**Background**

Small workshops turn bushes, pins and fittings from brass and aluminium bar in batches of tens to hundreds. That work ties up lathes far too large for it. They need a two-axis CNC chucker with gang tooling for the bench: a small lathe whose tools stand in a row and come to the work in turn. The workshops run the machines themselves and pay for repairs, so wear must be adjusted out with hand tools and worn bearings and motors bought as standard goods.

**Goals**

- 200 machines a year, at a factory cost of about US$1,500 without driver box and computer.
- Bar of 1 to 10 mm, fed through the spindle and held in ER-16 collets (M22 x 1.5 nut).
- Three tools ready at once, with 3/8 in shanks or in drill chucks with a 3/8-24 thread.
- Spindle: 0.19 N m continuous, 0.45 N m peak, up to about 2,770 rpm, set by hand down to 100 rpm.
- Drilling 4 mm holes, with up to 150 N of thrust.
- Slides: 10.6 mm/s, in steps of 0.01 mm or finer, also movable by hand.
- 180 mm of cross travel. With a drill standing 20 mm out of its chuck, 60 mm of stroke before the collet.
- 5 kg of tooling on the table, 0.5 kg in the collet.

**Constraints**

- Bench space 750 mm wide, 700 mm deep and 250 mm high, over the table's full travel, without cords and stop station.
- At most 15 kg, for one person to lift.
- Existing bench plates: four number 10 screws on 116 x 266.7 mm.
- Existing driver boxes: NEMA 23 steppers, six leads, 2 A a phase.
- Spindle supply 120 V, 100 W.
- One emergency stop for spindle and slides; nothing restarts by itself.
- The spindle motor must bear a 100 N downward handling load.
- Indoors, among chips and a little cutting oil.

## Design

**What a 4 mm drill asks**

At 0.1 mm a turn in brass (about 700 N/mm²), a 4 mm drill needs 700 x 0.1 x 4²/8 = 140 N mm, or 0.14 N m, of the 0.19 N m asked for. At 2,770 rpm it feeds at 4.6 mm/s.

The 150 N thrust acts 51.5 mm above the feed screw and tips the 92 mm saddle with a pair of forces of about 84 N. With friction of 0.2 on those and on the moving weight, the feed drive must push about 200 N.

**The tools move, the headstock stays**

Either the headstock feeds toward the tools or the tools do both motions. A moving headstock would carry motor, belt and mains cords along. I fix it at the rear of the base and put a cross table on a feed saddle. Spindle and feed screw lie in one vertical plane, so drilling thrust doesn't twist the saddle sideways.

The 304.8 mm base gives the saddle 126 mm of travel. The 330.2 mm table gives 208.7 mm and brings all three tools, 45.7 mm apart, onto the spindle's line.

**Fine steps at this price**

A ball screw of 5 mm lead moves 0.025 mm per full step of a 200-step motor. That misses 0.01 mm unless a reducer is added, and it costs more. A rolled 1/4-20 screw, driven directly, moves 1.27/200 = 0.0064 mm. It also holds its position without a brake.

It is inefficient, about 25%. At a third of the stepper's 0.95 N m it still gives 2π x 0.317 x 0.25/0.00127 = 390 N against the 200 N needed. 10.6 mm/s is 500 rpm. Handwheels on the motors' rear shafts, with 50 divisions of 0.001 in, move the slides by hand.

**Taking up wear**

Linear rails would run more freely, but the cost aim favours dovetails milled straight into base, saddle and table. Each has a tapered acetal gib, held by a bent wire. Pushing it 8 mm further in closes the slide by 0.28 mm.

Each screw has two brass nuts. The drive nut sits against a shoulder inside the saddle, and a toothed nut bears on the opposite face. A meshing star wheel turns along with the toothed nut until its own screw is tightened, which locks the setting at any angle.

**One bearing pair for each screw**

Two flanged F698 bearings in the motor mount take thrust both ways. The steel coupling's stem passes through them and is drawn onto the screw's taper. A nut on the screw sets the preload. Two crossed pairs of slits in the coupling, beyond the bearings, allow for misalignment without carrying thrust. The screw's far end runs free.

Steady thrust on bearings this small should stay within a quarter of their static rating, about 230 N, which covers the 200 N. The preload should be set to 70 N at most: 200 N of thrust then fully unloads the other bearing, so the preload adds nothing. A stepper at full torque against a hard stop exceeds the 230 N, so the controller's limits must lie inside the stops.

**Bringing the spindle to the tools' height**

Base shoulder 34.5, saddle 19.5, table 21 and post bore 24 add up to 99 mm. Holding every one of these tightly would be expensive. Instead the 13.5 mm riser under the headstock is left 0.3 mm high and skimmed to suit its own machine. I expect a match within 0.05 mm.

A pivot pin and a key locate the headstock on the riser. One cone-point screw bears on the pin's groove and draws the case down.

**Power beside the bar**

A motor in line with the spindle would block the bar, so it stands 86 mm to the side and drives by a V-belt. At 60 W and 6,100 rpm it gives 0.094 N m. Times 2.2, that is 0.207 N m before losses, at about 2,770 rpm. A second pair of grooves gives 3.7 to 1 with the same belt.

The spindle is 42CrMo4 with a 10.3 mm bore, in two sealed 6004 bearings. Its 20 mm journals leave 4.8 mm of wall. The motor hangs on two steel standoffs from a cast A356 bracket and slides in the bracket's slots to tension the belt.

The guard slides with the motor, so it can't close round the spindle pulley. Left open, that pulley and its belt could draw in a finger where the bar is fed. A hood of 1.5 mm sheet steel covers them from behind, held by two screws in the riser. It ends 3 mm from the guard and lets the spindle out through a 17 mm hole. Its rim stands 1.5 mm outside the pulley, whose smooth front face closes it toward the headstock. Where the belt leaves the pulley, a gap of about 10 mm would still be open from the front, so a 2 mm screen cast onto the bracket covers it. The gaps that remain are about 4 mm at most. For a belt change, the hood comes off before the motor is slid in.

**Tools in a row**

Each 31.75 mm square post has a 3/8 in bore and one 10-32 screw into a T-nut. At 0.15 friction, 150 N needs 1 kN of clamping, and about 1.3 kN because the bore lies 10 mm beside the screw. The screw gives about 2 kN at 2 N m. A collared arbor carries each drill chuck.

**Mains near metal chips**

The speed control sits in a closed box on the belt guard and swings up 45 degrees for belt changes. Folded steel would need its own earth bonding, hinge and bosses. Moulded flame-retardant ABS includes the last two and insulates. At 200 a year the four moulds for box and guard pay off only over several years.

The mains cord enters the front channel and the motor cord leaves by the rear one. Board plugs of four types can't be swapped. Stepper leads are tied to the mount's fourth flange hole, and the table's lead hangs in a free loop. A bought stop station with a self-holding contactor cuts spindle and driver box.

**Making 200 a year**

Base and headstock case are sawn from 6061 extrusions and milled. Saddle, table, posts and riser are milled from stock. Round pieces are turned. The bracket is investment cast with its slots and screen, since a solid block would mostly become chips. The hood is cut from sheet, rolled and welded, which needs no mould. Steppers, motor, bearings, belt, collet, chucks and fasteners are bought.

**Assembly and repair**

1. The riser goes on the base, then saddle, gibs and table.
2. Each screw is wound in, its toothed nut is locked, and mount and stepper follow.
3. The headstock is tried, the riser skimmed, and the headstock fixed.
4. Bracket, motor with guard, hood and control box follow, then posts and chucks.

A stepper comes off with its handwheel, three flange screws, the cable tie and one set screw behind a push-in cap.

**Check against the brief**

- Cost: not costed; a parts list priced for 200 a year must be held against US$1,500. Rolled screws, dovetails, extrusions and open-loop steppers serve it; the moulds work against it.
- Bar and collet: met; 10.3 mm bore, ER-16 nose.
- Three tools: met, three 3/8 in bores and 3/8-24 arbors.
- Top speed: met by calculation, about 2,770 rpm. Continuous torque: 0.19 N m not shown; 0.207 N m leaves 8% for belt and seal losses. Measure these; if they are higher, the motor must be stronger. Peak torque and 100 rpm: to be tested with the speed board.
- Drilling thrust: met by calculation, 390 N of drive and 230 N of bearing capacity for about 200 N.
- Slide speed: 10.6 mm/s, to be tested under load. Step: met, 0.0064 mm. Hand movement: met.
- Cross travel: met, 208.7 mm for 180. Stroke with drill: met, 69 mm for 60.
- Tooling mass: met for drive force; table sag at full travel to be tested. Collet load: met, 5 N on 20 mm bearings.
- Space: met, about 678 x 592 x 205 mm in 750 x 700 x 250.
- Mass: about 12 kg estimated, to be weighed.
- Bench holes and steppers: met, 116 x 266.7 mm; NEMA 23, six leads, 2 A.
- Wear and spares: met, 0.28 mm at each gib with hand tools; standard bearings and motors.
- Spindle supply: 120 V; 90 V x 0.8 A = 72 W before the board's loss, to be tested. Peak torque at top speed would take over 130 W, so the board must cap its draw at 100 W, which leaves peak torque to lower speeds only.
- Emergency stop: met by the station's contactor, which needs the start button after a stop or a mains cut. The motor's thermal cut-out must be a hand-reset type, or the spindle restarts on cooling. For the slides, the driver box's supply must be wired through the station's M12 plug.
- 100 N on the motor: to be tested. I estimate 70 MPa at the bracket's root and a local peak near the casting's yield, so the root needs a larger fillet or thicker web.

Weak spots and what they need:

- The motor may sway at 40 to 50 Hz, within its speed range; the bracket must be stiffened.
- Ways and screws have no covers against chips; these must be added.
- Without home switches or encoders, a stalled slide loses its position unnoticed; each slide needs a home switch to check it.
- The machine can tip with its table run out, so it must be screwed down.

design.py (build123d, millimetres) builds the pieces and their assembly, and ends with product, the parts list, where each made piece names the folder of its shop programs. Its other words: bodies: what moves as one, the first standing still; joins: how the copies of a body hold; joints: a tree, each at 0 in the pose drawn; after: joints that move first; holds_by: the pair that keeps a setting, or hand, or load; stops: copies that meet at the end of a range; couples: gears, screws, belts and cables; followers: pushed along until they touch; cables: drawn only; order: each copy with the way it comes from, and how far; show: about six seconds of the product at work; stands: false if it is held, hung or bolted down; mounted: what a wall, door or bench holds; comes_out: pulls right out; pushed: stays until it is moved on; yearly: how many are made in a year; spec: the ratings, loads, sizes and flows of such a product; drives: what moves each axis; tools: tool points with their payload. Part 1 of 3:

FILE: design.py
"""Two-axis CNC chucker with gang tooling: a mill's XY slide with a lathe headstock and three tool posts."""
import math
from collections import namedtuple

from build123d import *


INCH = 25.4
UP, DOWN, LEFT, RIGHT, FRONT, REAR = (0, 0, 1), (0, 0, -1), (-1, 0, 0), (1, 0, 0), (0, -1, 0), (0, 1, 0)
FROM_FLOOR = (Align.CENTER, Align.CENTER, Align.MIN)
FROM_TOP = (Align.CENTER, Align.CENTER, Align.MAX)
EDGE = 0.3  # broken edges and lead-ins
RING_FIT = 0.01  # interference of a bearing's ring

# Unified threads: major diameter, pitch, tap drill
THREAD = {"2-56": (2.18, 0.454, 1.75), "5-40": (3.18, 0.635, 2.55), "6-32": (3.51, 0.794, 2.7), "8-32": (4.17, 0.794, 3.4),
          "10-32": (4.83, 0.794, 4.05), "1/4-20": (6.35, 1.27, 5.1), "3/8-24": (9.53, 1.058, 8.5), "3/4-16": (19.05, 1.588, 17.5)}
TAP_LEAD = 3  # pitches of drilled hole under a blind thread
# ASME B18.3 socket screws: head diameter, key
CAP_HEAD = {"5-40": (5.2, 2.38), "8-32": (6.86, 3.57), "10-32": (7.92, 3.97), "1/4-20": (9.53, 4.76)}
SET_KEY = {"6-32": 1.59, "8-32": 1.98, "10-32": 2.38, "1/4-20": 3.18}
CLEAR_10 = 5.2  # clearance for a number 10 screw
WASHER_D, WASHER_T = 12.7, 0.9
SMALL_WASHER_D = 11.1

# Dovetails and gibs
FLANK = 55
LEAN = 1 / math.tan(math.radians(FLANK))
WAY_H, WAY_LAND, WAY_ROOF, WAY_PLAY = 7, 0.6, 7.2, 0.04
GIB_L, GIB_W, GIB_TAPER, GIB_OUT, GIB_LIFT = 108, 8, 2, 17, 0.1
GIB_SLOPE = math.tan(math.radians(GIB_TAPER))
GIB_SLOT_Y, GIB_SLOT_W, GIB_SLOT_H = 6, 2.5, 4.7  # takes the lock's leg
WIRE_D, WIRE_R, WIRE_LONG, WIRE_SHORT = 2.4, 3, 21, 8.5
WIRE_HOLE, WIRE_HOLE_L, WIRE_SET = 2.5, 18, 4  # the gib can go 8 further in or 5 out: 0.28 tighter or 0.17 looser

# Engraved scales
TICK_DEEP, TICK_PITCH = 0.2, INCH / 20
TICK_L = {20: 6.5, 10: 5, 2: 3.8, 1: 2.5}  # every n-th tick: its length

# Base
BASE_L, BASE_W, BASE_FOOT, BASE_KNEE = 12 * INCH, 5 * INCH, 7, 26
SHOULDER_W, SHOULDER_Z = 4 * INCH, 34.5
BASE_H = SHOULDER_Z + WAY_H
Z_WAY = 28.85  # half the dovetail's root
RELIEF_W, RELIEF_H = 81, 4.3
BENCH_X, BENCH_Y, BENCH_D, BENCH_SEAT = 58, 0.75 * INCH, 9.5, 9
Z_SCALE_X, Z_SCALE_Y, Z_SCALE_INCHES = -14.5, INCH / 2, 5
END_GAP = 12  # a stop holds the saddle this far from each motor mount, so that the backlash nut never meets the turning preload nut
STOP_PIN_X, STOP_PIN_H = -15.5, 3

# Saddle, from its front face and underside
SADDLE_Y, SADDLE_L, SADDLE_H = INCH, 92, 19.5
SCREW_OFF = 6  # a leadscrew's axis from its slide
Z_SCREW_Z = WAY_H + SCREW_OFF
X_SCREW_Y, X_SCREW_Z = 54.6, SADDLE_H + WAY_H - SCREW_OFF
X_WAY = 20
SCREW_BORE = 7
Z_NUT_SET_Y = 65
Z_WIRE = (-44, 3.2)  # x, z
X_WIRE = (X_SCREW_Y + 17.5, SADDLE_H - 4)  # y, z
X_WIRE_BORE, X_WIRE_BORE_L = 4, 12
THUMB_Y, THUMB_Z, THUMB_TAP, THUMB_HOLE_L = 22, 4.6, 8.2, 15
BARREL_X, BARREL_Z, BARREL_D, BARREL_L, BARREL_SEAT, BARREL_TAP = 17, 16, 15, 19, 20.6, 10.2
LOCK_GAP = 0.1

# Table, from its motor end, middle and underside
TABLE_END, TABLE_L, TABLE_W, TABLE_H = 107, 13 * INCH, 2.75 * INCH, 21
TABLE_Y, TABLE_Z = SADDLE_Y + X_SCREW_Y, SHOULDER_Z + SADDLE_H
SLOT_PITCH, SLOT_W, SLOT_LIP, SLOT_HEAD_W, SLOT_HEAD_H = 1.5 * INCH, 6.35, 2.5, 10.3, 2.6
X_SCALE_END, X_SCALE_Z, X_SCALE_INCHES = -43.5, 4.5, 9
STOP_X, STOP_Y, STOP_TAP, STOP_HEAD = 4.5 - TABLE_L, 29.5, 8, CAP_HEAD["8-32"][0]
STOP_SCREWS = [(STOP_X, -STOP_Y), (STOP_HEAD / 2 - END_GAP, STOP_Y)]

# Axis drive, from the slide's end face toward the motor
LEAD_D, LEAD = THREAD["1/4-20"][:2]
X_SCREW_L, Z_SCREW_L = 12.75 * INCH, 9 * INCH
TAPER_END, TAPER_L, TAPER_D, DRAW_TAP = 5, 5.5, 4.6, 10.5
NUT_D, NUT_L, NUT_FLAT, NUT_FLAT_W = 3 / 8 * INCH, INCH / 2, 4.25, 4  # the flat is measured from the axis
NUT_EDGE = 0.7  # the chamfer clears the step that the reamer leaves at the foot of the seat
X_NUT_SEAT, Z_NUT_SEAT = NUT_L, SADDLE_L - Z_NUT_SET_Y + NUT_L / 2
X_SET_X = (NUT_L - SHOULDER_W) / 2
STAR_MODULE, STAR_TEETH, STAR_T, STAR_PLAY, STAR_HOLE, STAR_TAP = 0.4, 23, 5.1, 0.06, 3.6, 9.5
STAR_OFF = STAR_MODULE * STAR_TEETH
PRELOAD_AF, PRELOAD_D, PRELOAD_L, PRELOAD_BORE, PRELOAD_BORE_L = 3 / 8 * INCH, 10.6, INCH / 4, 8.2, 1
THRUST_BORE, THRUST_D, THRUST_W, THRUST_FLANGE, THRUST_FLANGE_T, THRUST_RING = 8, 19, 6, 22, 1.5, 11.5  # F698
MOUNT_L, MOUNT_WALL, MOUNT_SMALL, MOUNT_BIG, MOUNT_CONE = 45.5, 13, 40.6, 49.5, 38
FLANGE_W, FLANGE_T, FLANGE_R = 57, 5, 5
NEMA_PITCH, NEMA_PILOT, NEMA_SHAFT = 47.14, 38.1, 6.35  # NEMA 23 face
MOUNT_BORE = NEMA_PILOT + 0.1
MOUNT_HOLES, MOUNT_HOLE_D, MOUNT_TAP = [(-10, -11.5), (10, -11.5)], 4.6, 10.2
ACCESS_Z, ACCESS_D, ACCESS_FACE, ACCESS_FACE_D = MOUNT_L - 13.1, 6, 23.3, 9
STEM_D, STEM_END, STEM_STEP = THRUST_BORE - 0.01, -0.3, 10.5
STEM_SHOULDER = MOUNT_WALL + THRUST_FLANGE_T
COUPLING_D, COUPLING_END, COUPLING_FLOOR, DRAW_HOLE = 17.5, 38.4, 18.5, 3.4
SHAFT_BORE = NEMA_SHAFT + 0.02
SLITS, SLIT_W, SLIT_WEB = [(20.5, 0), (23, 90)], 0.6, 2  # height, angle
STEPPER_W, STEPPER_L, STEPPER_FRONT, STEPPER_REAR, STEPPER_NOTCH, STEPPER_BOSS = 56.4, 54, 9.5, 11.5, 18.5, 1.6
STEPPER_SHAFT, STEPPER_FLAT, ROTOR_D = 20.6, 0.5, 31.5
STEPPER_SEAM, TIE_SCREW_R, TIE_SCREW_ANGLE, TIE_SCREW_HEAD = 0.8, 27.5, 30, 4.6
LEAD_OUT = STEPPER_L - 6
WHEEL_AT = MOUNT_L + STEPPER_L + STEPPER_BOSS + 0.5
WHEEL_D, WHEEL_L, WHEEL_RIM, HUB_D, HUB_L, NECK_D, WHEEL_SET = 41.3, 16, 4.5, 25, 7, 14, 3.5
DISH_IN, DISH_OUT, DISH_DEEP = 14, 26, 1.2
DIAL_TICKS, DIAL_CUTTER, DIAL_DEEP, DIAL_L = 50, 1, 0.15, (2.5, 4)
HANDLE_R, HANDLE_ANGLE, HANDLE_L, HANDLE_ROOT, HANDLE_END = 16.5, 222, 21, 6.4, 9.2
PIN_D, PIN_SHANK, PIN_HEAD, PIN_HEAD_L, HANDLE_GAP = 4, 4.6, 5.6, 2, 0.2
THUMB_D, THUMB_T, THUMB_NECK, THUMB_NECK_L, THUMB_L = 15.9, 4.5, 7, 3, 11
PLUG_D, PLUG_L = 5 / 32 * INCH, 5.2  # along its axis
LEAD_WRAP = 6

# Tooling, from a post's middle and underside
POST_W, POST_H, POST_FIRST, POST_PITCH = 1.25 * INCH, 36, -72.5, 1.8 * INCH
TOOL_H, TOOL_X, TOOL_D, POST_SCREWS = 24, -10, 3 / 8 * INCH, 20
POST_SLOT_DEEP, POST_SLOT_TOP = 9.5, 28.3
POST_SLOT_FLOOR = TOOL_H - TOOL_D
T_NUT_L, T_NUT_PLAY, T_NUT_H = 12, 0.3, 4.5
T_NUT_W, T_NUT_FOOT, T_NUT_NECK = SLOT_HEAD_W - 2 * T_NUT_PLAY, SLOT_HEAD_H - T_NUT_PLAY, SLOT_W - 0.15
ARBOR_D, ARBOR_L, ARBOR_COLLAR, ARBOR_COLLAR_L, ARBOR_THREAD = TOOL_D - 0.03, 28.5, 14, 2.5, 11
CHUCK_L, CHUCK_D, CHUCK_NOSE, CHUCK_SLEEVE, JAW_OUT = 38.5, 30.5, 22, (2.5, 24), 5
CHUCK_TURNS = (50, -20, -40)
DRILL_D, DRILL_L, DRILL_IN = 4.76, 47.6, 28  # number 2 centre drill

# Headstock, from its front face on the spindle's axis
SPINDLE_Z = TABLE_Z + TABLE_H + TOOL_H
CASE_Y, CASE_W, CASE_L, CASE_BELOW, CASE_ABOVE, CASE_R = 230, 53.3, 3 * INCH, 44, 24.5, 7
RISER_H = SPINDLE_Z - CASE_BELOW - BASE_H
RISER_STOCK = 0.3  # left on the top, and skimmed on assembly until the spindle stands at the chucks' height
RISER_BOLTS, RISER_BOLT_HOLE, RISER_BOLT_HEAD, RISER_BOLT_SEAT = (INCH / 2, 2.5 * INCH), 6.8, 10.5, 21
DOWELS, DOWEL_D, DOWEL_L, DOWEL_SEAT = [(-18, INCH / 2), (18, 2.5 * INCH)], 4, 12, 3.98
PIVOT_Y, PIVOT_D, PIVOT_UP, PIVOT_HEAD, PIVOT_HEAD_L, PIVOT_GROOVE = CASE_L / 2, 12.7, 15, 17, 3, 6
KEY_Y, KEY_W, KEY_L = 52, 4.76, 38.1
KEYWAY_DEEP = KEY_W / 2 + 0.1
CONE_SCREW_L, CONE_POINT = 7 / 8, 0.6  # ASME B18.3 cone point of 90 degrees
CONE_SCREW_DROP = 1.5  # the point stays clear of the groove's floor however the riser is skimmed
BEARING_BORE, BEARING_D, BEARING_W, BEARING_RING, BEARING_IN, CASE_BORE = 20, 42, 12, 27, 2, 36  # 6004
BEARING_SEAT, JOURNAL_D = BEARING_D - RING_FIT, BEARING_BORE + RING_FIT
REAR_JOURNAL_D, JOURNAL_LEAD = BEARING_BORE - 0.01, 0.8  # the rear inner ring slides, so that the nut sets the preload
COVER_D, COVER_T, COVER_HOLE, COVER_RECESS, COVER_SCREW_R, COVER_TAP = 45, 1.6, 25.8, 37, 23.8, 5
COVER_SCREWS = [(s * COVER_SCREW_R * math.sqrt(0.5),) * 2 for s in (1, -1)]
NOSE, NOSE_D, NOSE_PITCH, NOSE_SEAT, NOSE_ANGLE = -25, 22, 1.5, 16, 8  # ER-16, DIN 6499
COLLAR, COLLAR_D, SPINDLE_BORE = -10, 25.4, 10.3
WRENCH_AF, WRENCH_END = 22, -2.5  # flats on the collar
TOMMY_D, TOMMY_AT = 4, (COLLAR + WRENCH_END) / 2
SEAT_L = (NOSE_SEAT - SPINDLE_BORE) / 2 / math.tan(math.radians(NOSE_ANGLE))
SPINDLE_SHOULDER, SPINDLE_END, PULLEY_BORE, SHAFT_FLAT = 84.5, 120, 14.3, 0.6
SPINDLE_NUT_D, SPINDLE_NUT_AF, SPINDLE_NUT_L = 26.5, 24, 7.5
COLLET_L, COLLET_OUT, COLLET_BORE, COLLET_NUT_L = 27.5, 6.3, 6.35, 17.5

# Travels: from the stop pin to the riser (Z), and from one stop screw to the other (X)
Z_RANGE = (round(END_GAP - SADDLE_Y, 2), round(CASE_Y - SADDLE_Y - SADDLE_L, 2))
X_RANGE = (round(END_GAP + SHOULDER_W / 2 - TABLE_END, 2), round(-SHOULDER_W / 2 - TABLE_END - STOP_X - STOP_HEAD / 2, 2))

# Belt drive, along the spindle from the headstock's front face
BELT_W, BELT_H, BELT_ANGLE, GROOVE_DEEP = 5, 3, 40, 4  # DIN 2215 section 5
PULLEY_FRONT, PULLEY_STEP, PULLEY_END, PULLEY_SET, GROOVES = 77.5, 88, 101, 91, (83.7, 96.5)
SPINDLE_PULLEY_D, PULLEY_RECESS = (71, 64), 31
MOTOR_PULLEY_D, MOTOR_PULLEY_FRONT = (21, 30.5), 79.7  # both pairs of grooves take the same belt
MOTOR_X, MOTOR_FACE, MOTOR_D, MOTOR_L, MOTOR_SHAFT, MOTOR_PILOT, MOTOR_BOLTS = 86, 105, 74, 118, 8, 22, 58.4
MOTOR_TIE_R, MOTOR_TIE_AF, MOTOR_NOTCHES, MOTOR_NOTCH_W = 28, 6.35, 6, 8
EARTH_AT, EARTH_TAP, TAG_T, TAG_L, LOCK_WASHER_T = (0, 24, MOTOR_L - 4), 7.5, 0.8, 15, 0.5  # on the rear end bell
MOTOR_ENTRY = (MOTOR_D / 2 + 5, MOTOR_L - 22)  # the cord's entry, under the axis and behind the face
SPACER_T, LEG_L, LEG_TOP, LEG_BOTTOM, LEG_HOLES, LEG_HOLE_Z = 8, 68, 8, -16, (22, 51), -4
ARM_AT = CASE_W / 2 + SPACER_T
WEB, ARM_WEB, RIB, RIB_H, ARM_END, ARM_KNEE, ARM_SLOTS = 6, 9.5, 2, 1, 84.5, 65, [(13, 32), (65, 85)]
ARM_FOOT, ARM_FILLET, ARM_GUSSET, ARM_SLOT_W, ARM_CHANNEL = 9, 1.5, 10.5, CLEAR_10 + 0.2, 1
SCREEN_T, SCREEN_BACK, SCREEN_SIDE = 2, 0.5, 0.4 - SPACER_T  # the screen stands clear of the guard and of the headstock's side
STANDOFF_AF, STANDOFF_SPIGOT, STANDOFF_STUD, STANDOFF_TAP, MOTOR_TAP = 3 / 8 * INCH, 7.5, 8, 12, 10

# Belt guard, seen along the spindle from its axis
WALL, DRAFT, CORE_DRAFT = 2, 1, 0.6
STANDOFF_L = MOTOR_FACE - WALL - CASE_L
GUARD_DEEP = (MOTOR_FACE - CASE_L - 0.5) / 2
GUARD_Y = CASE_Y + MOTOR_FACE - GUARD_DEEP
GUARD_R, GUARD_TOP, GUARD_NOSE, GUARD_TOE = 38.5, 41, 17.5, 28
MOTOR_SLIDE = MOTOR_X - MOTOR_BOLTS / 2 - ARM_AT - ARM_SLOTS[0][0]  # the motor slides in this far to free the belt
GUARD_CLEAR = SPINDLE_PULLEY_D[0] / 2 + 1  # round the spindle pulley, with the motor slid right in
# The hood closes the spindle pulley and the belt from behind, as far as the guard
HOOD_T, HOOD_GAP, HOOD_HOLE, HOOD_TAB, HOOD_SCREWS, HOOD_TAP = 1.5, 3, 17, 30, (-10, 10), 9.5
HOOD_R, HOOD_L = SPINDLE_PULLEY_D[0] / 2 + 1.5 + HOOD_T, PULLEY_END - CASE_L + 2 + HOOD_T
GUARD_BOLT, GUARD_TIE, HINGE, GUARD_BOSS = (43.5, -31.5), (43.5, 33.5), (117, 33.5), 7
LUG_W, LUG_T, GUARD_HOLE, GUARD_PILOT, BOX_SWING = 9, 3.6, 3.7, 2.65, 45
LUG_RIB, TAIL_X, TAIL_L, TAIL_W = 65, 7, 20, 5  # from the hinge
HINGE_RELIEF = 0.3  # the rims stand apart beside the hinge, so that its screw squeezes the lug and the open box stays up
WAVE_BORE, WAVE_D, WAVE_T = 4.3, 9, 0.5  # DIN 137 washer under that screw, pressed flat
WINDOW_X, WINDOW_W = 71, 44  # under the control box, for shifting the belt
TAB_X, TAB_NUT_W, TAB_NUT_L, TAB_NUT_T = 24, 9, 24, 4  # nut

# Speed control, from the middle of its floor's underside
BOX_X, BOX_Y, BOX_Z = 77.5, 318, SPINDLE_Z + GUARD_TOP
BOX_W, BOX_L, BOX_H, BOX_DRAFT, BOX_R = 95, 87, 42, 3, 3.5
CHANNELS, CHANNEL_X, CHANNEL_W, CHANNEL_H = (-26, 26), 52, 16, 37.5
BUSH_X, BUSH_HOLE, BUSH_FLATS, CORD_D = CHANNEL_X - 1.2, 12, 10.8, 6.8
TAB_END, TAB_L, TAB_T, GUSSET_H = GUARD_NOSE - 1 - BOX_X, 38, 2.5, 24
TAB_SCREW = (TAB_X - BOX_X, GUARD_Y - BOX_Y)
BOX_SCREWS, BOX_BOSS, BOX_PILOT = [(x, y) for x in (-20, 20) for y in (-38, 38)], 8.4, 3.5
PIP_R, PIP_OUT = 2.5, 0.8
KNOB_AT, SWITCH_AT, LABEL = (-6, 13), (-6, -16), (51, 61, 0.3)
POT_BUSH, POT_TAB, POT_PAD, POT_PAD_H, SWITCH_BUSH = 8, 11.5, 13, 1.6, 12
BOARD_W, BOARD_L, BOARD_T, BOARD_LIFT, BOARD_HOLE, BOARD_PILOT = 82, 64, 1.6, 4.5, 2.7, 1.75
BOARD_SCREWS = [(x, y) for x in (-36.5, 36.5) for y in (-27.5, 27.5)]
# The board's sockets are of four makes, so that no plug fits another's socket
Header = namedtuple("Header", "piece x y angle pins pitch pin hole length width off shroud high plug_top")
SOCKETS = {"mains": Header("Three-way", 35, -12, 270, 3, 7.92, 1.14, 1.7, 19.7, 6.8, -1.4, 0, 9.4, 16.5),  # JST VH, every second pin left out
           "motor": Header("Motor", 35, 10, 270, 3, 5, 1.14, 1.7, 15, 6.8, -1.4, 0, 9.4, 16.5),  # JST NV
           "switch": Header("Two-way", 18, -27, 0, 2, 5.5, 0.95, 1.4, 9.6, 5.4, 0, 0.7, 12.8, 22),  # Molex Mini-Fit Jr
           "pot": Header("Knob", -36, 8, 270, 3, 2.5, 0.64, 0.95, 9.9, 5.8, -0.5, 0.8, 7, 9.8)}  # JST XH
SOCKET_TAIL, SOCKET_T, SOCKET_WALL = 3.5, 3.2, 1.6
# The leads of knob and switch lie in loops, so that they are plugged in and pulled off with the housing lifted
LOOP_R, LOOP_PITCH, POT_LOOP_Y, SWITCH_LOOP_Y, SWITCH_LOOP_Z = 6.5, 2, -31, -3, 39
# The transistor and the free-wheel diode, in TO-220 cases, each with its middle leg bent forward for creepage and a heat sink clipped on its tab
TO220_AT, TO220_LEGS, TO220_HOLE = [(4, 18.5), (21, 18.5)], [(-2.54, 0), (0, -4.3), (2.54, 0)], 1.1
TO220_W, TO220_H, TO220_LIFT, TO220_BACK, TO220_TAB, SINK_W, SINK_DEEP, SINK_T = 10, 15, 3.5, 3.15, 1.25, 13, 9.5, 0.8


# ---------------------------------------------------------------- features that recur

def facing(point, way, across=None):
    """A place whose z axis points that way."""
    return Location(Plane(point, x_dir=across, z_dir=way))


def sink(d, depth, lead_in=0):
    """A flat-bottomed hole from each active location, with a chamfered mouth."""
    Cylinder(d / 2, depth, align=FROM_TOP, mode=Mode.SUBTRACT)
    if lead_in:
        Cone(d / 2, d / 2 + lead_in, lead_in, align=FROM_TOP, mode=Mode.SUBTRACT)


def cored(d, depth):
    """A moulded hole from each active location, d across at its far end and with draft toward its mouth."""
    Cone(d / 2, d / 2 + depth * math.tan(math.radians(CORE_DRAFT)), depth, align=FROM_TOP, mode=Mode.SUBTRACT)


def tap(size, depth, through=False):
    """A tapped hole from each active location; a blind one is drilled on under its thread."""
    d, pitch, drill = THREAD[size]
    sink(d, depth)
    if not through:
        sink(drill, depth + TAP_LEAD * pitch)


def outline(points, plane=Plane.XY):
    with BuildSketch(plane) as sketch:
        with BuildLine():
            Polyline(*points, close=True)
        make_face()
    return sketch.sketch


def half_section(points):
    """The section of a turned piece, from (diameter, z) points."""
    return outline([(d / 2, z) for d, z in points], Plane.XZ)


def ring(inner, outer, z0, z1, edge=EDGE):
    """(diameter, z) points of a ring with its outer edges broken."""
    return [(inner, z0), (outer - 2 * edge, z0), (outer, z0 + edge), (outer, z1 - edge), (outer - 2 * edge, z1), (inner, z1)]


def male_way(root):
    """One side of a male dovetail, from its root up."""
    tip = root + (WAY_H - WAY_LAND) * LEAN
    return [(root, 0), (tip, WAY_H - WAY_LAND), (tip, WAY_H)]


def female_way(root):
    """One side of a dovetail channel, from its mouth up."""
    return [(root + WAY_LAND * LEAN, 0), (root + WAY_LAND * LEAN, WAY_LAND), (root + WAY_ROOF * LEAN, WAY_ROOF)]


def mirrored(points):
    return [(-u, v) for u, v in reversed(points)]


def gib_width(along):
    return GIB_W - along * GIB_SLOPE


def ticks(inches):
    """Place and length of each tick of an inch scale."""
    return [(k * TICK_PITCH, next(length for every, length in TICK_L.items() if k % every == 0)) for k in range(20 * inches + 1)]


def v_groove(length):
    """An engraved line along y, under z = 0."""
    with BuildPart(mode=Mode.PRIVATE) as groove:
        with BuildSketch(Plane.XZ.offset(TICK_DEEP)):
            Polygon((-TICK_DEEP, 0), (0, -TICK_DEEP), (TICK_DEEP, 0), align=None)
        extrude(amount=-length - 2 * TICK_DEEP)
        with BuildSketch(Plane.YZ):
            Polygon((-TICK_DEEP, 0), (0, -TICK_DEEP), (length, -TICK_DEEP), (length + TICK_DEEP, 0), align=None)
        extrude(amount=TICK_DEEP, both=True, mode=Mode.INTERSECT)
    return groove.part


def scale_lines(inches, place):
    grooves = {length: v_groove(length) for length in TICK_L.values()}
    return [place * Pos(along, 0, 0) * grooves[length] for along, length in ticks(inches)]


# ---------------------------------------------------------------- slides

BASE_SIDE = [(RELIEF_W / 2 - 2, RELIEF_H), (RELIEF_W / 2, RELIEF_H - 2), (RELIEF_W / 2, 0), (BASE_W / 2, 0), (BASE_W / 2, BASE_FOOT),
             (SHOULDER_W / 2, BASE_KNEE), (SHOULDER_W / 2, SHOULDER_Z)]
BENCH_HOLES = [(x, y) for x in (-BENCH_X, BENCH_X) for y in (BENCH_Y, BASE_L - BENCH_Y)]
BASE_END_HOLES = [(x, SHOULDER_Z + Z_SCREW_Z + z) for x, z in MOUNT_HOLES]
TABLE_END_HOLES = [(y, X_SCREW_Z - SADDLE_H - z) for y, z in MOUNT_HOLES]
# Dowels in the base's top: places, depth
BASE_PINS = {"riser's dowels": ([(x, CASE_Y + y, BASE_H) for x, y in DOWELS], DOWEL_L / 2), "stop pin": ([(STOP_PIN_X, END_GAP - DOWEL_D / 2, BASE_H)], DOWEL_L - STOP_PIN_H)}


def make_base():
    side = BASE_SIDE + [(x, SHOULDER_Z + z) for x, z in male_way(Z_WAY)]
    with BuildPart() as base:
        extrude(outline(side + mirrored(side), Plane.XZ), amount=BASE_L, dir=REAR)
        with Locations(*[(x, y, SHOULDER_Z) for x, y in BENCH_HOLES]):
            sink(BENCH_D, SHOULDER_Z - BENCH_SEAT)
            sink(CLEAR_10, SHOULDER_Z)
        with Locations(*[facing((0, CASE_Y + y, 0), DOWN) for y in RISER_BOLTS]):
            sink(RISER_BOLT_HEAD, RISER_BOLT_SEAT)
            sink(RISER_BOLT_HOLE, BASE_H)
        for places, depth in BASE_PINS.values():
            with Locations(*places):
                sink(DOWEL_SEAT, depth, EDGE)
                sink(DOWEL_D - 0.2, depth + 2)
        with Locations(*[facing((x, 0, z), FRONT) for x, z in BASE_END_HOLES]):
            tap("8-32", MOUNT_TAP)
        add(scale_lines(Z_SCALE_INCHES, facing((Z_SCALE_X, Z_SCALE_Y, BASE_H), UP, REAR)), mode=Mode.SUBTRACT)
    return base.part


def z_gib_root(y):
    """Where the saddle's tapered left flank meets its underside."""
    return Z_WAY + gib_width(y + GIB_OUT)


def x_gib_root(x):
    """Where the tapered rear flank of the saddle's dovetail meets its top, from the X screw."""
    return X_WAY - gib_width(x + SHOULDER_W / 2 + GIB_OUT)


def make_saddle():
    half = SHOULDER_W / 2
    with BuildPart() as saddle:
        Box(SHOULDER_W, SADDLE_L, SADDLE_H, align=(Align.CENTER, Align.MIN, Align.MIN))
        loft([outline(male_way(x_gib_root(x)) + mirrored(male_way(X_WAY)), Plane((x, X_SCREW_Y, SADDLE_H), REAR, RIGHT)) for x in (-half, half)])
        loft([outline(female_way(Z_WAY + WAY_PLAY) + mirrored(female_way(z_gib_root(y))), Plane.XZ.offset(-y)) for y in (0, SADDLE_L)], mode=Mode.SUBTRACT)
        # leadscrew ways and the reamed seats of both nuts
        with Locations(facing((0, SADDLE_L, Z_SCREW_Z), REAR)):
            sink(SCREW_BORE, SADDLE_L)
            sink(NUT_D, Z_NUT_SEAT, EDGE)
        with Locations(facing((-half, X_SCREW_Y, X_SCREW_Z), LEFT)):
            sink(SCREW_BORE, SHOULDER_W)
            sink(NUT_D, X_NUT_SEAT, EDGE)
        with Locations((0, Z_NUT_SET_Y, SADDLE_H + WAY_H)):
            tap("8-32", SADDLE_H + WAY_H - Z_SCREW_Z, through=True)
        with Locations(facing((X_SET_X, X_SCREW_Y, 0), DOWN)):
            tap("8-32", X_SCREW_Z, through=True)
        with Locations(facing((-STAR_OFF, 0, Z_SCREW_Z), FRONT), facing((half, X_SCREW_Y - STAR_OFF, X_SCREW_Z), RIGHT)):
            tap("6-32", STAR_TAP)
        # gib locks
        with Locations(facing((Z_WIRE[0], 0, Z_WIRE[1]), FRONT), facing((-half, *X_WIRE), LEFT)):
            sink(WIRE_HOLE, WIRE_HOLE_L)
        with Locations(facing((-half, WIRE_SET, Z_WIRE[1]), LEFT)):
            tap("6-32", half + Z_WIRE[0] - 0.5)
        with Locations(facing((WIRE_SET - half, SADDLE_L, X_WIRE[1]), REAR)):
            sink(X_WIRE_BORE, X_WIRE_BORE_L)
            tap("6-32", SADDLE_L - X_WIRE[0] - 0.5)
        # slide locks
        with Locations(facing((-half, THUMB_Y, THUMB_Z), LEFT)):
            tap("10-32", THUMB_TAP, through=True)
            sink(THREAD["10-32"][2], THUMB_HOLE_L)
        with Locations(facing((BARREL_X, 0, BARREL_Z), FRONT)):
            sink(BARREL_D + 0.2, BARREL_SEAT)
            tap("10-32", BARREL_SEAT + BARREL_TAP)
    return saddle.part


def make_table():
    with BuildPart() as table:
        with BuildSketch(Plane.YZ):
            Rectangle(TABLE_W, TABLE_H, align=(Align.CENTER, Align.MIN))
            add(outline(female_way(X_WAY) + mirrored(female_way(X_WAY + WAY_PLAY))), mode=Mode.SUBTRACT)
            with Locations((-SLOT_PITCH / 2, TABLE_H), (SLOT_PITCH / 2, TABLE_H)):
                Rectangle(SLOT_W, SLOT_LIP, align=(Align.CENTER, Align.MAX), mode=Mode.SUBTRACT)
                with Locations((0, -SLOT_LIP)):
                    Rectangle(SLOT_HEAD_W, SLOT_HEAD_H, align=(Align.CENTER, Align.MAX), mode=Mode.SUBTRACT)
        extrude(amount=-TABLE_L)
        with Locations(*[facing((0, y, z), RIGHT) for y, z in TABLE_END_HOLES]):
            tap("8-32", MOUNT_TAP)
        with Locations(*[facing((x, y, 0), DOWN) for x, y in STOP_SCREWS]):
            tap("8-32", STOP_TAP)
        add(scale_lines(X_SCALE_INCHES, facing((X_SCALE_END - X_SCALE_INCHES * INCH, -TABLE_W / 2, X_SCALE_Z), FRONT, RIGHT)), mode=Mode.SUBTRACT)
    return table.part


def gib_section(width):
    """A parallelogram that leans with the flanks, with a land on both sharp edges."""
    low, high = GIB_LIFT, WAY_H
    return [(-WAY_LAND * LEAN, low), (-WAY_LAND * LEAN, WAY_LAND), (-high * LEAN, high),
            (-width - (high - WAY_LAND) * LEAN, high), (-width - (high - WAY_LAND) * LEAN, high - WAY_LAND), (-width - low * LEAN, low)]


def make_gib():
    with BuildPart() as gib:
        loft([outline(gib_section(gib_width(y)), Plane.XZ.offset(-y)) for y in (0, GIB_L)])
        with Locations((0, GIB_SLOT_Y, 0)):
            Box(4 * GIB_W, GIB_SLOT_W, GIB_SLOT_H, align=FROM_FLOOR, mode=Mode.SUBTRACT)
    return gib.part


def make_gib_lock():
    with BuildPart() as lock:
        with BuildLine():
            FilletPolyline((0, WIRE_LONG), (0, 0), (WIRE_SHORT, 0), radius=WIRE_R)
        with BuildSketch(Plane.XZ.offset(-WIRE_LONG)):
            Circle(WIRE_D / 2)
        sweep()
    return lock.part


BARREL = ring(CLEAR_10, BARREL_D, 0, BARREL_L, 0.5)
THUMB_TOP = THUMB_NECK_L + THUMB_T
THUMBSCREW = [(0, THUMB_TOP), (THUMB_D - 1, THUMB_TOP), (THUMB_D, THUMB_TOP - 0.5), (THUMB_D, THUMB_NECK_L + 0.5), (THUMB_D - 1, THUMB_NECK_L),
              (THUMB_NECK, THUMB_NECK_L), (THUMB_NECK, 0), (3.8, 0), (3.8, -1.5), (THREAD["10-32"][0], -1.5), (THREAD["10-32"][0], 0.5 - THUMB_L), (3.8, -THUMB_L), (0, -THUMB_L)]


def turned(points):
    with BuildPart() as piece:
        revolve(half_section(points), Axis.Z)
    return piece.part


def make_lock_barrel():
    return turned(BARREL)


def make_thumbscrew():  # the rim is knurled
    return turned(THUMBSCREW)


def make_lock_plug():
    with BuildPart() as plug:  # its slanted end lies flat on the gib
        with Locations((0, 0, PLUG_L)):
            Cylinder(PLUG_D / 2, 2 * PLUG_L, align=FROM_TOP)
        split(bisect_by=Plane((0, 0, 0), z_dir=(-LEAN, 0, 1)))
    return plug.part


# ---------------------------------------------------------------- axis drives

def leadscrew_section(length):
    return [(0, TAPER_END), (TAPER_D, TAPER_END), (LEAD_D, TAPER_END - TAPER_L), (LEAD_D, TAPER_END - length + 0.5), (LEAD_D - 1, TAPER_END - length), (0, TAPER_END - length)]


def leadscrew(length):
    with BuildPart() as screw:
        revolve(half_section(leadscrew_section(length)), Axis.Z)
        with Locations((0, 0, TAPER_END)):
            tap("5-40", DRAW_TAP)
    return screw.part


def make_x_leadscrew():  # 1/4-20, right hand
    return leadscrew(X_SCREW_L)


def make_z_leadscrew():  # 1/4-20, left hand
    return leadscrew(Z_SCREW_L)


DRIVE_NUT = ring(LEAD_D, NUT_D - 0.02, 0, NUT_L, NUT_EDGE)


def make_drive_nut():
    with BuildPart() as nut:
        revolve(half_section(DRIVE_NUT), Axis.Z)
        with Locations((NUT_FLAT, 0, NUT_L / 2)):  # the set screw's point stands in this flat, so the nut can neither turn nor leave its seat
            Box(NUT_D, NUT_D, NUT_FLAT_W, align=(Align.MIN, Align.CENTER, Align.CENTER), mode=Mode.SUBTRACT)
    return nut.part


def star(bore):
    """An involute wheel with a tooth on +x."""
    pitch = STAR_MODULE * STAR_TEETH / 2
    base, root, tip = pitch * math.cos(math.radians(20)), pitch - 1.25 * STAR_MODULE, pitch + STAR_MODULE
    involute = lambda r: math.sqrt(max(r / base, 1) ** 2 - 1) - math.acos(min(base / r, 1))
    half = lambda r: (math.pi * STAR_MODULE / 2 - STAR_PLAY) / (2 * pitch) + involute(pitch) - involute(r)
    flank = [(r * math.cos(half(r)), r * math.sin(half(r))) for r in (root - 0.1, base, pitch, tip)]
    other = [(x, -y) for x, y in flank]
    with BuildSketch(mode=Mode.PRIVATE) as tooth:
        with BuildLine():
            ThreePointArc(*flank[1:])
            Line(flank[3], other[3])
            ThreePointArc(*other[1:])
            Polyline(other[1], other[0], flank[0], flank[1])
        make_face()
    with BuildPart() as wheel:
        with BuildSketch():
            Circle(root)
            with PolarLocations(0, STAR_TEETH):
                add(tooth.sketch)
            Circle(bore / 2, mode=Mode.SUBTRACT)
        extrude(amount=STAR_T)
    return wheel.part


def make_backlash_nut():
    return star(LEAD_D)


def make_star_wheel():
    return star(STAR_HOLE)


def make_preload_nut():
    with BuildPart() as nut:
        with BuildSketch():
            RegularPolygon(PRELOAD_AF / 2, 6, major_radius=False)
        extrude(amount=-PRELOAD_L)
        revolve(half_section(ring(LEAD_D, PRELOAD_D, -PRELOAD_L, 0)), Axis.Z, mode=Mode.INTERSECT)
        sink(PRELOAD_BORE, PRELOAD_BORE_L)
    return nut.part


FLANGE_Z = MOUNT_L - FLANGE_T
NEMA_HOLES = [(x * NEMA_PITCH / 2, y * NEMA_PITCH / 2) for x, y in ((1, 1), (-1, 1), (-1, -1), (1, -1))]
MOUNT_OUTSIDE = [(MOUNT_SMALL, 0), (MOUNT_BIG, MOUNT_CONE), (MOUNT_BIG, FLANGE_Z)]
THRUST_SEAT = THRUST_D - RING_FIT
MOUNT_INSIDE = [(MOUNT_BORE + 1, MOUNT_L), (MOUNT_BORE, MOUNT_L - 0.5), (MOUNT_BORE, MOUNT_WALL), (THRUST_SEAT + 2 * EDGE, MOUNT_WALL), (THRUST_SEAT, MOUNT_WALL - EDGE),
                (THRUST_SEAT, THRUST_FLANGE_T + EDGE), (THRUST_SEAT + 2 * EDGE, THRUST_FLANGE_T), (THRUST_FLANGE + 0.3, THRUST_FLANGE_T), (THRUST_FLANGE + 0.3, 0)]


def make_motor_mount():
    with BuildPart() as mount:
        with BuildSketch(Plane.XY.offset(FLANGE_Z)):
            RectangleRounded(FLANGE_W, FLANGE_W, FLANGE_R)
            Circle(MOUNT_BIG / 2 - 1, mode=Mode.SUBTRACT)
        extrude(amount=FLANGE_T)
        revolve(half_section(MOUNT_OUTSIDE + [(MOUNT_BIG, MOUNT_L)] + MOUNT_INSIDE), Axis.Z)
        with Locations(*[(x, y, MOUNT_L) for x, y in NEMA_HOLES]):
            tap("8-32", FLANGE_T, through=True)
        with Locations(*[(x, y, MOUNT_WALL) for x, y in MOUNT_HOLES]):
            sink(MOUNT_HOLE_D, MOUNT_WALL)
        with Locations(facing((-MOUNT_BIG / 2, 0, ACCESS_Z), LEFT)):  # the key's way to the coupling
            sink(ACCESS_FACE_D, MOUNT_BIG / 2 - ACCESS_FACE)
            sink(ACCESS_D, MOUNT_BIG / 4)
    return mount.part


SEAT_MOUTH = TAPER_D + (LEAD_D - TAPER_D) * (TAPER_END - STEM_END) / TAPER_L
SEAT_END = (TAPER_D - (LEAD_D - TAPER_D) / TAPER_L, TAPER_END + 1)
COUPLING_OUTSIDE = [(STEM_D - 2 * EDGE, STEM_END), (STEM_D, STEM_END + EDGE), (STEM_D, STEM_SHOULDER), (STEM_STEP, STEM_SHOULDER), (STEM_STEP, STEM_SHOULDER + 0.5),
                    (COUPLING_D - 2 * EDGE, STEM_SHOULDER + 0.5), (COUPLING_D, STEM_SHOULDER + 0.5 + EDGE), (COUPLING_D, COUPLING_END - EDGE), (COUPLING_D - 2 * EDGE, COUPLING_END)]
COUPLING_INSIDE = [(SHAFT_BORE + 2 * EDGE, COUPLING_END), (SHAFT_BORE, COUPLING_END - EDGE), (SHAFT_BORE, COUPLING_FLOOR), (DRAW_HOLE, COUPLING_FLOOR),
                   (DRAW_HOLE, SEAT_END[1]), SEAT_END, (SEAT_MOUTH, STEM_END)]


def make_coupling():
    with BuildPart() as coupling:
        revolve(half_section(COUPLING_OUTSIDE + COUPLING_INSIDE), Axis.Z)
        for z, angle in SLITS:  # two crossed webs take up misalignment
            with Locations((0, 0, z)), PolarLocations(SLIT_WEB / 2, 2, angle):
                Box(COUPLING_D, 2 * COUPLING_D, SLIT_W, align=(Align.MIN, Align.CENTER, Align.MIN), mode=Mode.SUBTRACT)
        with Locations(facing((-COUPLING_D / 2, 0, ACCESS_Z), LEFT)):
            tap("10-32", COUPLING_D / 2, through=True)
    return coupling.part


RIM_Z = WHEEL_L - WHEEL_RIM
WHEEL_OUTSIDE = [(HUB_D - 2 * EDGE, 0), (HUB_D, EDGE), (HUB_D, HUB_L), (NECK_D, HUB_L), (NECK_D, RIM_Z), (WHEEL_D - 2, RIM_Z), (WHEEL_D, RIM_Z + 1), (WHEEL_D, WHEEL_L - 1), (WHEEL_D - 2, WHEEL_L)]
HANDLE_AT = (HANDLE_R * math.cos(math.radians(HANDLE_ANGLE)), HANDLE_R * math.sin(math.radians(HANDLE_ANGLE)))
DIAL_R = HUB_D / 2 + DIAL_CUTTER / 2 - DIAL_DEEP


def make_handwheel():
    with BuildPart() as wheel:
        revolve(half_section(WHEEL_OUTSIDE + [(SHAFT_BORE, WHEEL_L), (SHAFT_BORE, EDGE), (SHAFT_BORE + 2 * EDGE, 0)]), Axis.Z)
        with BuildSketch(Plane.XY.offset(WHEEL_L)):
            Circle(DISH_OUT / 2)
            Circle(DISH_IN / 2, mode=Mode.SUBTRACT)
        extrude(amount=-DISH_DEEP, mode=Mode.SUBTRACT)
        for count, length in zip((DIAL_TICKS, DIAL_TICKS // 5), DIAL_L):  # a tick is a thousandth of an inch
            with PolarLocations(DIAL_R, count):
                Cylinder(DIAL_CUTTER / 2, length, align=FROM_FLOOR, mode=Mode.SUBTRACT)
        with Locations((*HANDLE_AT, WHEEL_L)):
            sink(PIN_D, WHEEL_RIM)
        with Locations(facing((-HUB_D / 2, 0, WHEEL_SET), LEFT)):
            tap("6-32", HUB_D / 2, through=True)
    return wheel.part


HANDLE_SEAT = HANDLE_L - PIN_HEAD_L - 0.8
HANDLE_OUTSIDE = [(HANDLE_ROOT, 0), (HANDLE_END, HANDLE_L - 1.2), (HANDLE_END - 1.2, HANDLE_L)]
PIN_NECK = HANDLE_SEAT + 2 * HANDLE_GAP
HANDLE_PIN = [(0, 0.5 - WHEEL_RIM), (PIN_D - 0.4, 0.5 - WHEEL_RIM), (PIN_D + 0.04, 1 - WHEEL_RIM), (PIN_D + 0.04, 0), (PIN_SHANK - 0.1, 0), (PIN_SHANK - 0.1, PIN_NECK),
              (PIN_HEAD, PIN_NECK), (PIN_HEAD, PIN_NECK + PIN_HEAD_L - 0.5), (PIN_HEAD - 1, PIN_NECK + PIN_HEAD_L), (0, PIN_NECK + PIN_HEAD_L)]


def make_handle():
    return turned(HANDLE_OUTSIDE + [(PIN_HEAD + 0.4, HANDLE_L), (PIN_HEAD + 0.4, HANDLE_SEAT), (PIN_SHANK, HANDLE_SEAT), (PIN_SHANK, 0)])


def make_handle_pin():  # the pressed end is knurled
    return turned(HANDLE_PIN)


# ---------------------------------------------------------------- tooling

CLAMP_HOLES = [(x * POST_SCREWS / 2, y * POST_SCREWS / 2) for x in (-1, 1) for y in (-1, 1)]


def make_tool_post():
    with BuildPart() as post:
        Box(POST_W, POST_W, POST_H, align=FROM_FLOOR)
        chamfer(post.edges().group_by(Axis.Z)[-1], EDGE)
        with Locations((POST_W / 2, 0, POST_SLOT_FLOOR)):  # takes a 3/8 inch square tool
            Box(2 * POST_SLOT_DEEP, POST_W, POST_SLOT_TOP - POST_SLOT_FLOOR, align=FROM_FLOOR, mode=Mode.SUBTRACT)
        with Locations(facing((TOOL_X, POST_W / 2, TOOL_H), REAR)):
            sink(TOOL_D, POST_W, EDGE)
        with Locations((0, 0, POST_H)):
            sink(CLEAR_10, POST_H)
        with Locations(*[(x, y, POST_H) for x, y in CLAMP_HOLES]):
            tap("10-32", POST_H - TOOL_H, through=True)
    return post.part


def make_t_nut():
    with BuildPart() as nut:
        Box(T_NUT_L, T_NUT_W, T_NUT_FOOT, align=FROM_FLOOR)
        Box(T_NUT_L, T_NUT_NECK, T_NUT_H, align=FROM_FLOOR)
        with Locations((0, 0, T_NUT_H)):
            tap("10-32", T_NUT_H, through=True)
    return nut.part


ARBOR_END = ARBOR_COLLAR_L + ARBOR_THREAD
ARBOR = [(0, -ARBOR_L), (ARBOR_D - 1, -ARBOR_L), (ARBOR_D, 0.5 - ARBOR_L), (ARBOR_D, 0), (ARBOR_COLLAR, 0), (ARBOR_COLLAR, ARBOR_COLLAR_L), (8, ARBOR_COLLAR_L), (8, ARBOR_COLLAR_L + 2),
         (THREAD["3/8-24"][0], ARBOR_COLLAR_L + 2), (THREAD["3/8-24"][0], ARBOR_END - 0.7), (8.1, ARBOR_END), (0, ARBOR_END)]


def make_chuck_arbor():
    return turned(ARBOR)


# ---------------------------------------------------------------- headstock

PIVOT_BORE_L = PIVOT_UP + 2


def make_riser():
    with BuildPart() as riser:
        Box(CASE_W, CASE_L, RISER_H, align=(Align.CENTER, Align.MIN, Align.MIN))
        with Locations(*[(0, y, RISER_H) for y in RISER_BOLTS]):
            tap("1/4-20", RISER_H, through=True)
        with Locations(facing((0, PIVOT_Y, 0), DOWN)):
            sink(PIVOT_HEAD + 1, PIVOT_HEAD_L + 0.2)
            sink(PIVOT_D, RISER_H)
        with Locations(*[facing((x, CASE_L, RISER_H / 2), REAR) for x in HOOD_SCREWS]):
            tap("8-32", HOOD_TAP)
        with Locations(*[facing((x, y, 0), DOWN) for x, y in DOWELS]):
            sink(DOWEL_D + 0.02, RISER_H, EDGE)
        with BuildSketch(Plane.XY.offset(RISER_H)):
            with Locations((0, KEY_Y)):
                SlotOverall(KEY_L + 0.2, KEY_W + 0.02)
        extrude(amount=-KEY_W / 2, mode=Mode.SUBTRACT)
    return riser.part


PIVOT_FOOT = PIVOT_HEAD_L + 0.2 - RISER_H
PIVOT_NECK, PIVOT_NECK_L = PIVOT_D - 5, 2
PIVOT_PIN = [(0, PIVOT_FOOT - PIVOT_HEAD_L), (PIVOT_HEAD, PIVOT_FOOT - PIVOT_HEAD_L), (PIVOT_HEAD, PIVOT_FOOT), (PIVOT_D - 0.03, PIVOT_FOOT), (PIVOT_D - 0.03, PIVOT_GROOVE - 3.5),
             (PIVOT_NECK, PIVOT_GROOVE - PIVOT_NECK_L / 2), (PIVOT_NECK, PIVOT_GROOVE + PIVOT_NECK_L / 2), (PIVOT_D - 0.03, PIVOT_GROOVE + 3.5),
             (PIVOT_D - 0.03, PIVOT_UP - 1), (PIVOT_D - 2, PIVOT_UP), (0, PIVOT_UP)]
CONE_SCREW_Z = PIVOT_GROOVE + CONE_SCREW_DROP
CONE_SCREW_X = (PIVOT_NECK - PIVOT_NECK_L + CONE_POINT) / 2 + CONE_SCREW_DROP


def make_pivot_pin():  # the cone screw bears on the groove's upper flank and draws the case down
    return turned(PIVOT_PIN)


def make_headstock_case():
    with BuildPart() as case:
        with BuildSketch(Plane.XZ) as section:
            with Locations((0, -CASE_BELOW)):
                Rectangle(CASE_W, CASE_BELOW + CASE_ABOVE, align=(Align.CENTER, Align.MIN))
            fillet(section.vertices().group_by(Axis.Y)[-1], CASE_R)
        extrude(amount=-CASE_L)
        with Locations(facing((0, 0, 0), FRONT)):
            sink(CASE_BORE, CASE_L)
            sink(BEARING_SEAT, BEARING_IN + BEARING_W, EDGE)
        with Locations(facing((0, CASE_L, 0), REAR)):
            sink(BEARING_SEAT, BEARING_W, EDGE)
        with Locations(*[facing((x, 0, z), FRONT) for x, z in COVER_SCREWS]):
            tap("2-56", COVER_TAP)
        with Locations(facing((0, PIVOT_Y, -CASE_BELOW), DOWN)):
            sink(PIVOT_D, PIVOT_BORE_L, EDGE)
        with BuildSketch(Plane.XY.offset(-CASE_BELOW)):
            with Locations((0, KEY_Y)):
                SlotOverall(KEY_L + 0.2, KEY_W + 0.02)
        extrude(amount=KEYWAY_DEEP, mode=Mode.SUBTRACT)
        with Locations(facing((-CASE_W / 2, PIVOT_Y, CONE_SCREW_Z - CASE_BELOW), LEFT)):
            tap("1/4-20", CASE_W / 2, through=True)
        with Locations(*[facing((CASE_W / 2, CASE_L - y, LEG_HOLE_Z), RIGHT) for y in LEG_HOLES]):
            tap("10-32", CASE_W / 4, through=True)
    return case.part


JOURNALS = [(BEARING_IN, BEARING_IN + BEARING_W + 0.5), (CASE_L - BEARING_W - 0.5, CASE_L - 1)]
SPINDLE_NOSE = [(NOSE_D - 2, NOSE), (NOSE_D, NOSE + 1), (NOSE_D, COLLAR - 2.5), (NOSE_D - 2.4, COLLAR - 2.5), (NOSE_D - 2.4, COLLAR), (COLLAR_D - 1, COLLAR), (COLLAR_D, COLLAR + 0.5), (COLLAR_D, BEARING_IN)]
SPINDLE_TAIL = [(JOURNAL_D, JOURNALS[0][0]), (JOURNAL_D, JOURNALS[0][1]), (BEARING_BORE - 0.6, JOURNALS[0][1] + 1), (BEARING_BORE - 0.6, JOURNALS[1][0] - 1), (REAR_JOURNAL_D, JOURNALS[1][0]),
                (REAR_JOURNAL_D, JOURNALS[1][1] - JOURNAL_LEAD), (THREAD["3/4-16"][0], JOURNALS[1][1]),
                (16.8, JOURNALS[1][1]), (16.8, JOURNALS[1][1] + 2.5), (THREAD["3/4-16"][0], JOURNALS[1][1] + 2.5), (THREAD["3/4-16"][0], SPINDLE_SHOULDER - 1),
                (17, SPINDLE_SHOULDER), (PULLEY_BORE - 0.03, SPINDLE_SHOULDER), (PULLEY_BORE - 0.03, SPINDLE_END - 0.5), (PULLEY_BORE - 1, SPINDLE_END)]
FLAT_L = 8

def make_spindle():
    with BuildPart() as spindle:
        revolve(half_section(SPINDLE_NOSE + SPINDLE_TAIL + [(SPINDLE_BORE, SPINDLE_END), (SPINDLE_BORE, NOSE + SEAT_L), (NOSE_SEAT, NOSE)]), Axis.Z)
        with Locations((SHAFT_FLAT - PULLEY_BORE / 2, 0, PULLEY_SET)):
            Box(PULLEY_BORE, PULLEY_BORE, FLAT_L, align=(Align.MAX, Align.CENTER, Align.CENTER), mode=Mode.SUBTRACT)
        with Locations((0, 0, COLLAR)), PolarLocations(WRENCH_AF / 2, 2):  # a wrench here holds the spindle while the collet is closed
            Box(COLLAR_D, COLLAR_D, WRENCH_END - COLLAR, align=(Align.MIN, Align.CENTER, Align.MIN), mode=Mode.SUBTRACT)
        with Locations(facing((-WRENCH_AF / 2, 0, TOMMY_AT), LEFT)):  # for a tommy bar
            sink(TOMMY_D, WRENCH_AF / 2)
    return spindle.part


COVER = [(COVER_HOLE, -COVER_T), (COVER_D - 0.4, -COVER_T), (COVER_D, 0.2 - COVER_T), (COVER_D, 0), (BEARING_D - 0.1, 0), (BEARING_D - 0.1, BEARING_IN - 0.4),
         (BEARING_D - 0.7, BEARING_IN - 0.1), (COVER_RECESS, BEARING_IN - 0.1), (COVER_RECESS, 0), (COVER_HOLE, 0)]
SPINDLE_NUT = ring(THREAD["3/4-16"][0], SPINDLE_NUT_D, 0, SPINDLE_NUT_L, 0.5)


def make_bearing_cover():
    return turned(COVER)


def make_spindle_nut():
    with BuildPart() as nut:
        revolve(half_section(SPINDLE_NUT), Axis.Z)
        Box(SPINDLE_NUT_AF, SPINDLE_NUT_D + 1, SPINDLE_NUT_L, align=FROM_FLOOR, mode=Mode.INTERSECT)
        with Locations(facing((0, -SPINDLE_NUT_D / 2, SPINDLE_NUT_L / 2), FRONT)):  # a brass-tipped screw keeps the preload
            tap("6-32", SPINDLE_NUT_D / 2, through=True)
    return nut.part


GROOVE_FLOOR = BELT_W - 2 * GROOVE_DEEP * math.tan(math.radians(BELT_ANGLE / 2))
PULLEY_THREAD = 9  # the set screw's hole is tapped this far out from the bore


def belt_groove(d, z):
    return [(d, z - BELT_W / 2), (d - 2 * GROOVE_DEEP, z - GROOVE_FLOOR / 2), (d - 2 * GROOVE_DEEP, z + GROOVE_FLOOR / 2), (d, z + BELT_W / 2)]


def pulley_rim(diameters, front):
    first, second = diameters
    return [(first - 2 * EDGE, front), (first, front + EDGE), *belt_groove(first, GROOVES[0]), (first, PULLEY_STEP),
            (second, PULLEY_STEP), *belt_groove(second, GROOVES[1]), (second, PULLEY_END - EDGE), (second - 2 * EDGE, PULLEY_END)]


def make_spindle_pulley():
    inside = [(PULLEY_BORE, PULLEY_END), (PULLEY_BORE, SPINDLE_SHOULDER + EDGE), (PULLEY_BORE + 2 * EDGE, SPINDLE_SHOULDER), (PULLEY_RECESS, SPINDLE_SHOULDER), (PULLEY_RECESS, PULLEY_FRONT)]
    with BuildPart() as pulley:
        revolve(half_section(pulley_rim(SPINDLE_PULLEY_D, PULLEY_FRONT) + inside), Axis.Z)
        with Locations(facing((-SPINDLE_PULLEY_D[1] / 2, 0, PULLEY_SET), LEFT)):
            sink(CLEAR_10, (SPINDLE_PULLEY_D[1] - PULLEY_BORE) / 2 - PULLEY_THREAD)
            tap("10-32", SPINDLE_PULLEY_D[1] / 2, through=True)
    return pulley.part


def make_motor_pulley():
    bore = MOTOR_SHAFT + 0.02
    inside = [(bore + 2 * EDGE, PULLEY_END), (bore, PULLEY_END - EDGE), (bore, MOTOR_PULLEY_FRONT)]
    with BuildPart() as pulley:
        revolve(half_section(pulley_rim(MOTOR_PULLEY_D, MOTOR_PULLEY_FRONT) + inside), Axis.Z)
        with Locations(facing((-MOTOR_PULLEY_D[1] / 2, 0, PULLEY_SET), LEFT)):
            tap("10-32", MOTOR_PULLEY_D[1] / 2, through=True)
    return pulley.part


# ---------------------------------------------------------------- motor bracket, guard and speed control

def make_bracket_spacer():
    with BuildPart() as spacer:
        with Locations((0, 0, LEG_BOTTOM)):
            Box(SPACER_T, LEG_L, LEG_TOP - LEG_BOTTOM, align=(Align.MAX, Align.MAX, Align.MIN))
        with Locations(*[facing((0, -y, LEG_HOLE_Z), RIGHT) for y in LEG_HOLES]):
            sink(CLEAR_10, SPACER_T)
    return spacer.part


def arm_outline(inset):
    r, foot = LEG_TOP - inset, LEG_BOTTOM + inset
    with BuildSketch(mode=Mode.PRIVATE) as arm:
        with BuildLine():
            Polyline((ARM_END, -r), (ARM_KNEE, -r), (ARM_FOOT, foot), (0, foot), (0, r), (ARM_END, r))
            ThreePointArc((ARM_END, r), (ARM_END + r, 0), (ARM_END, -r))
        make_face()
    return arm.sketch


# Covers the gap between headstock and guard from the front, over and under the arm; it ends above the guard nut's path
SCREEN = [(0, LEG_BOTTOM - 1), (SCREEN_SIDE, LEG_BOTTOM - 1), (SCREEN_SIDE, -27), (14, -27), (14, 37), (-24, 37), (-24, CASE_ABOVE + 0.5),
          (SCREEN_SIDE, CASE_ABOVE + 0.5), (SCREEN_SIDE, LEG_TOP + 1), (0, LEG_TOP + 1)]


def bracket_casting():
    with BuildPart() as casting:
        extrude(Plane.XZ * arm_outline(0), amount=ARM_WEB + RIB_H, dir=FRONT)
        with BuildPart(mode=Mode.SUBTRACT) as pocket:
            extrude(Plane.XZ.offset(ARM_WEB) * arm_outline(RIB), amount=RIB_H, dir=FRONT)
            fillet(pocket.edges().group_by(Axis.Y)[-1], 0.5)
        with BuildSketch(Plane.XY.offset(LEG_BOTTOM)) as leg:
            add(outline([(0, 0), (0, -LEG_L), (WEB, -LEG_L), (WEB, -ARM_WEB), (ARM_FOOT, -ARM_WEB), (ARM_FOOT, 0)]))
            fillet(leg.vertices().sort_by_distance((WEB, -ARM_WEB))[0], ARM_FILLET)
        extrude(amount=LEG_TOP - LEG_BOTTOM)
        extrude(outline([(0, 0), (0, -LEG_L), (WEB, -LEG_L), (ARM_GUSSET, -ARM_WEB - RIB_H), (ARM_GUSSET, 0)], Plane.XY.offset(LEG_TOP)), amount=RIB, dir=DOWN)
        extrude(outline(SCREEN, Plane.XZ.offset(SCREEN_BACK)), amount=SCREEN_T, dir=FRONT)
        with BuildSketch(Plane.XZ):  # the motor slides in these to tension the belt
            for start, end in ARM_SLOTS:
                with Locations(((start + end) / 2, 0)):
                    SlotCenterToCenter(end - start, ARM_SLOT_W)
        extrude(amount=ARM_WEB, mode=Mode.SUBTRACT)
        (_, start), (end, _) = ARM_SLOTS
        with Locations((start, -ARM_WEB, 0)):  # a shallow channel joins them
            Box(end - start, ARM_CHANNEL, ARM_SLOT_W, align=(Align.MIN, Align.MIN, Align.CENTER), mode=Mode.SUBTRACT)
    return casting.part


def make_motor_bracket():
    with BuildPart() as bracket:
        add(bracket_casting())
        with Locations(*[facing((WEB, -y, LEG_HOLE_Z), RIGHT) for y in LEG_HOLES]):
            sink(CLEAR_10, WEB)
    return bracket.part


STUD_ROOT = STANDOFF_L + WALL  # the spigot passes through the guard and bears on the motor
STUD_END = STUD_ROOT + STANDOFF_STUD
STUD = [(STANDOFF_AF + 2, STANDOFF_L), (STANDOFF_SPIGOT, STANDOFF_L), (STANDOFF_SPIGOT, STUD_ROOT), (3.8, STUD_ROOT), (3.8, STUD_ROOT + 1.5),
        (THREAD["10-32"][0], STUD_ROOT + 1.5), (THREAD["10-32"][0], STUD_END - 0.5), (3.8, STUD_END), (0, STUD_END)]
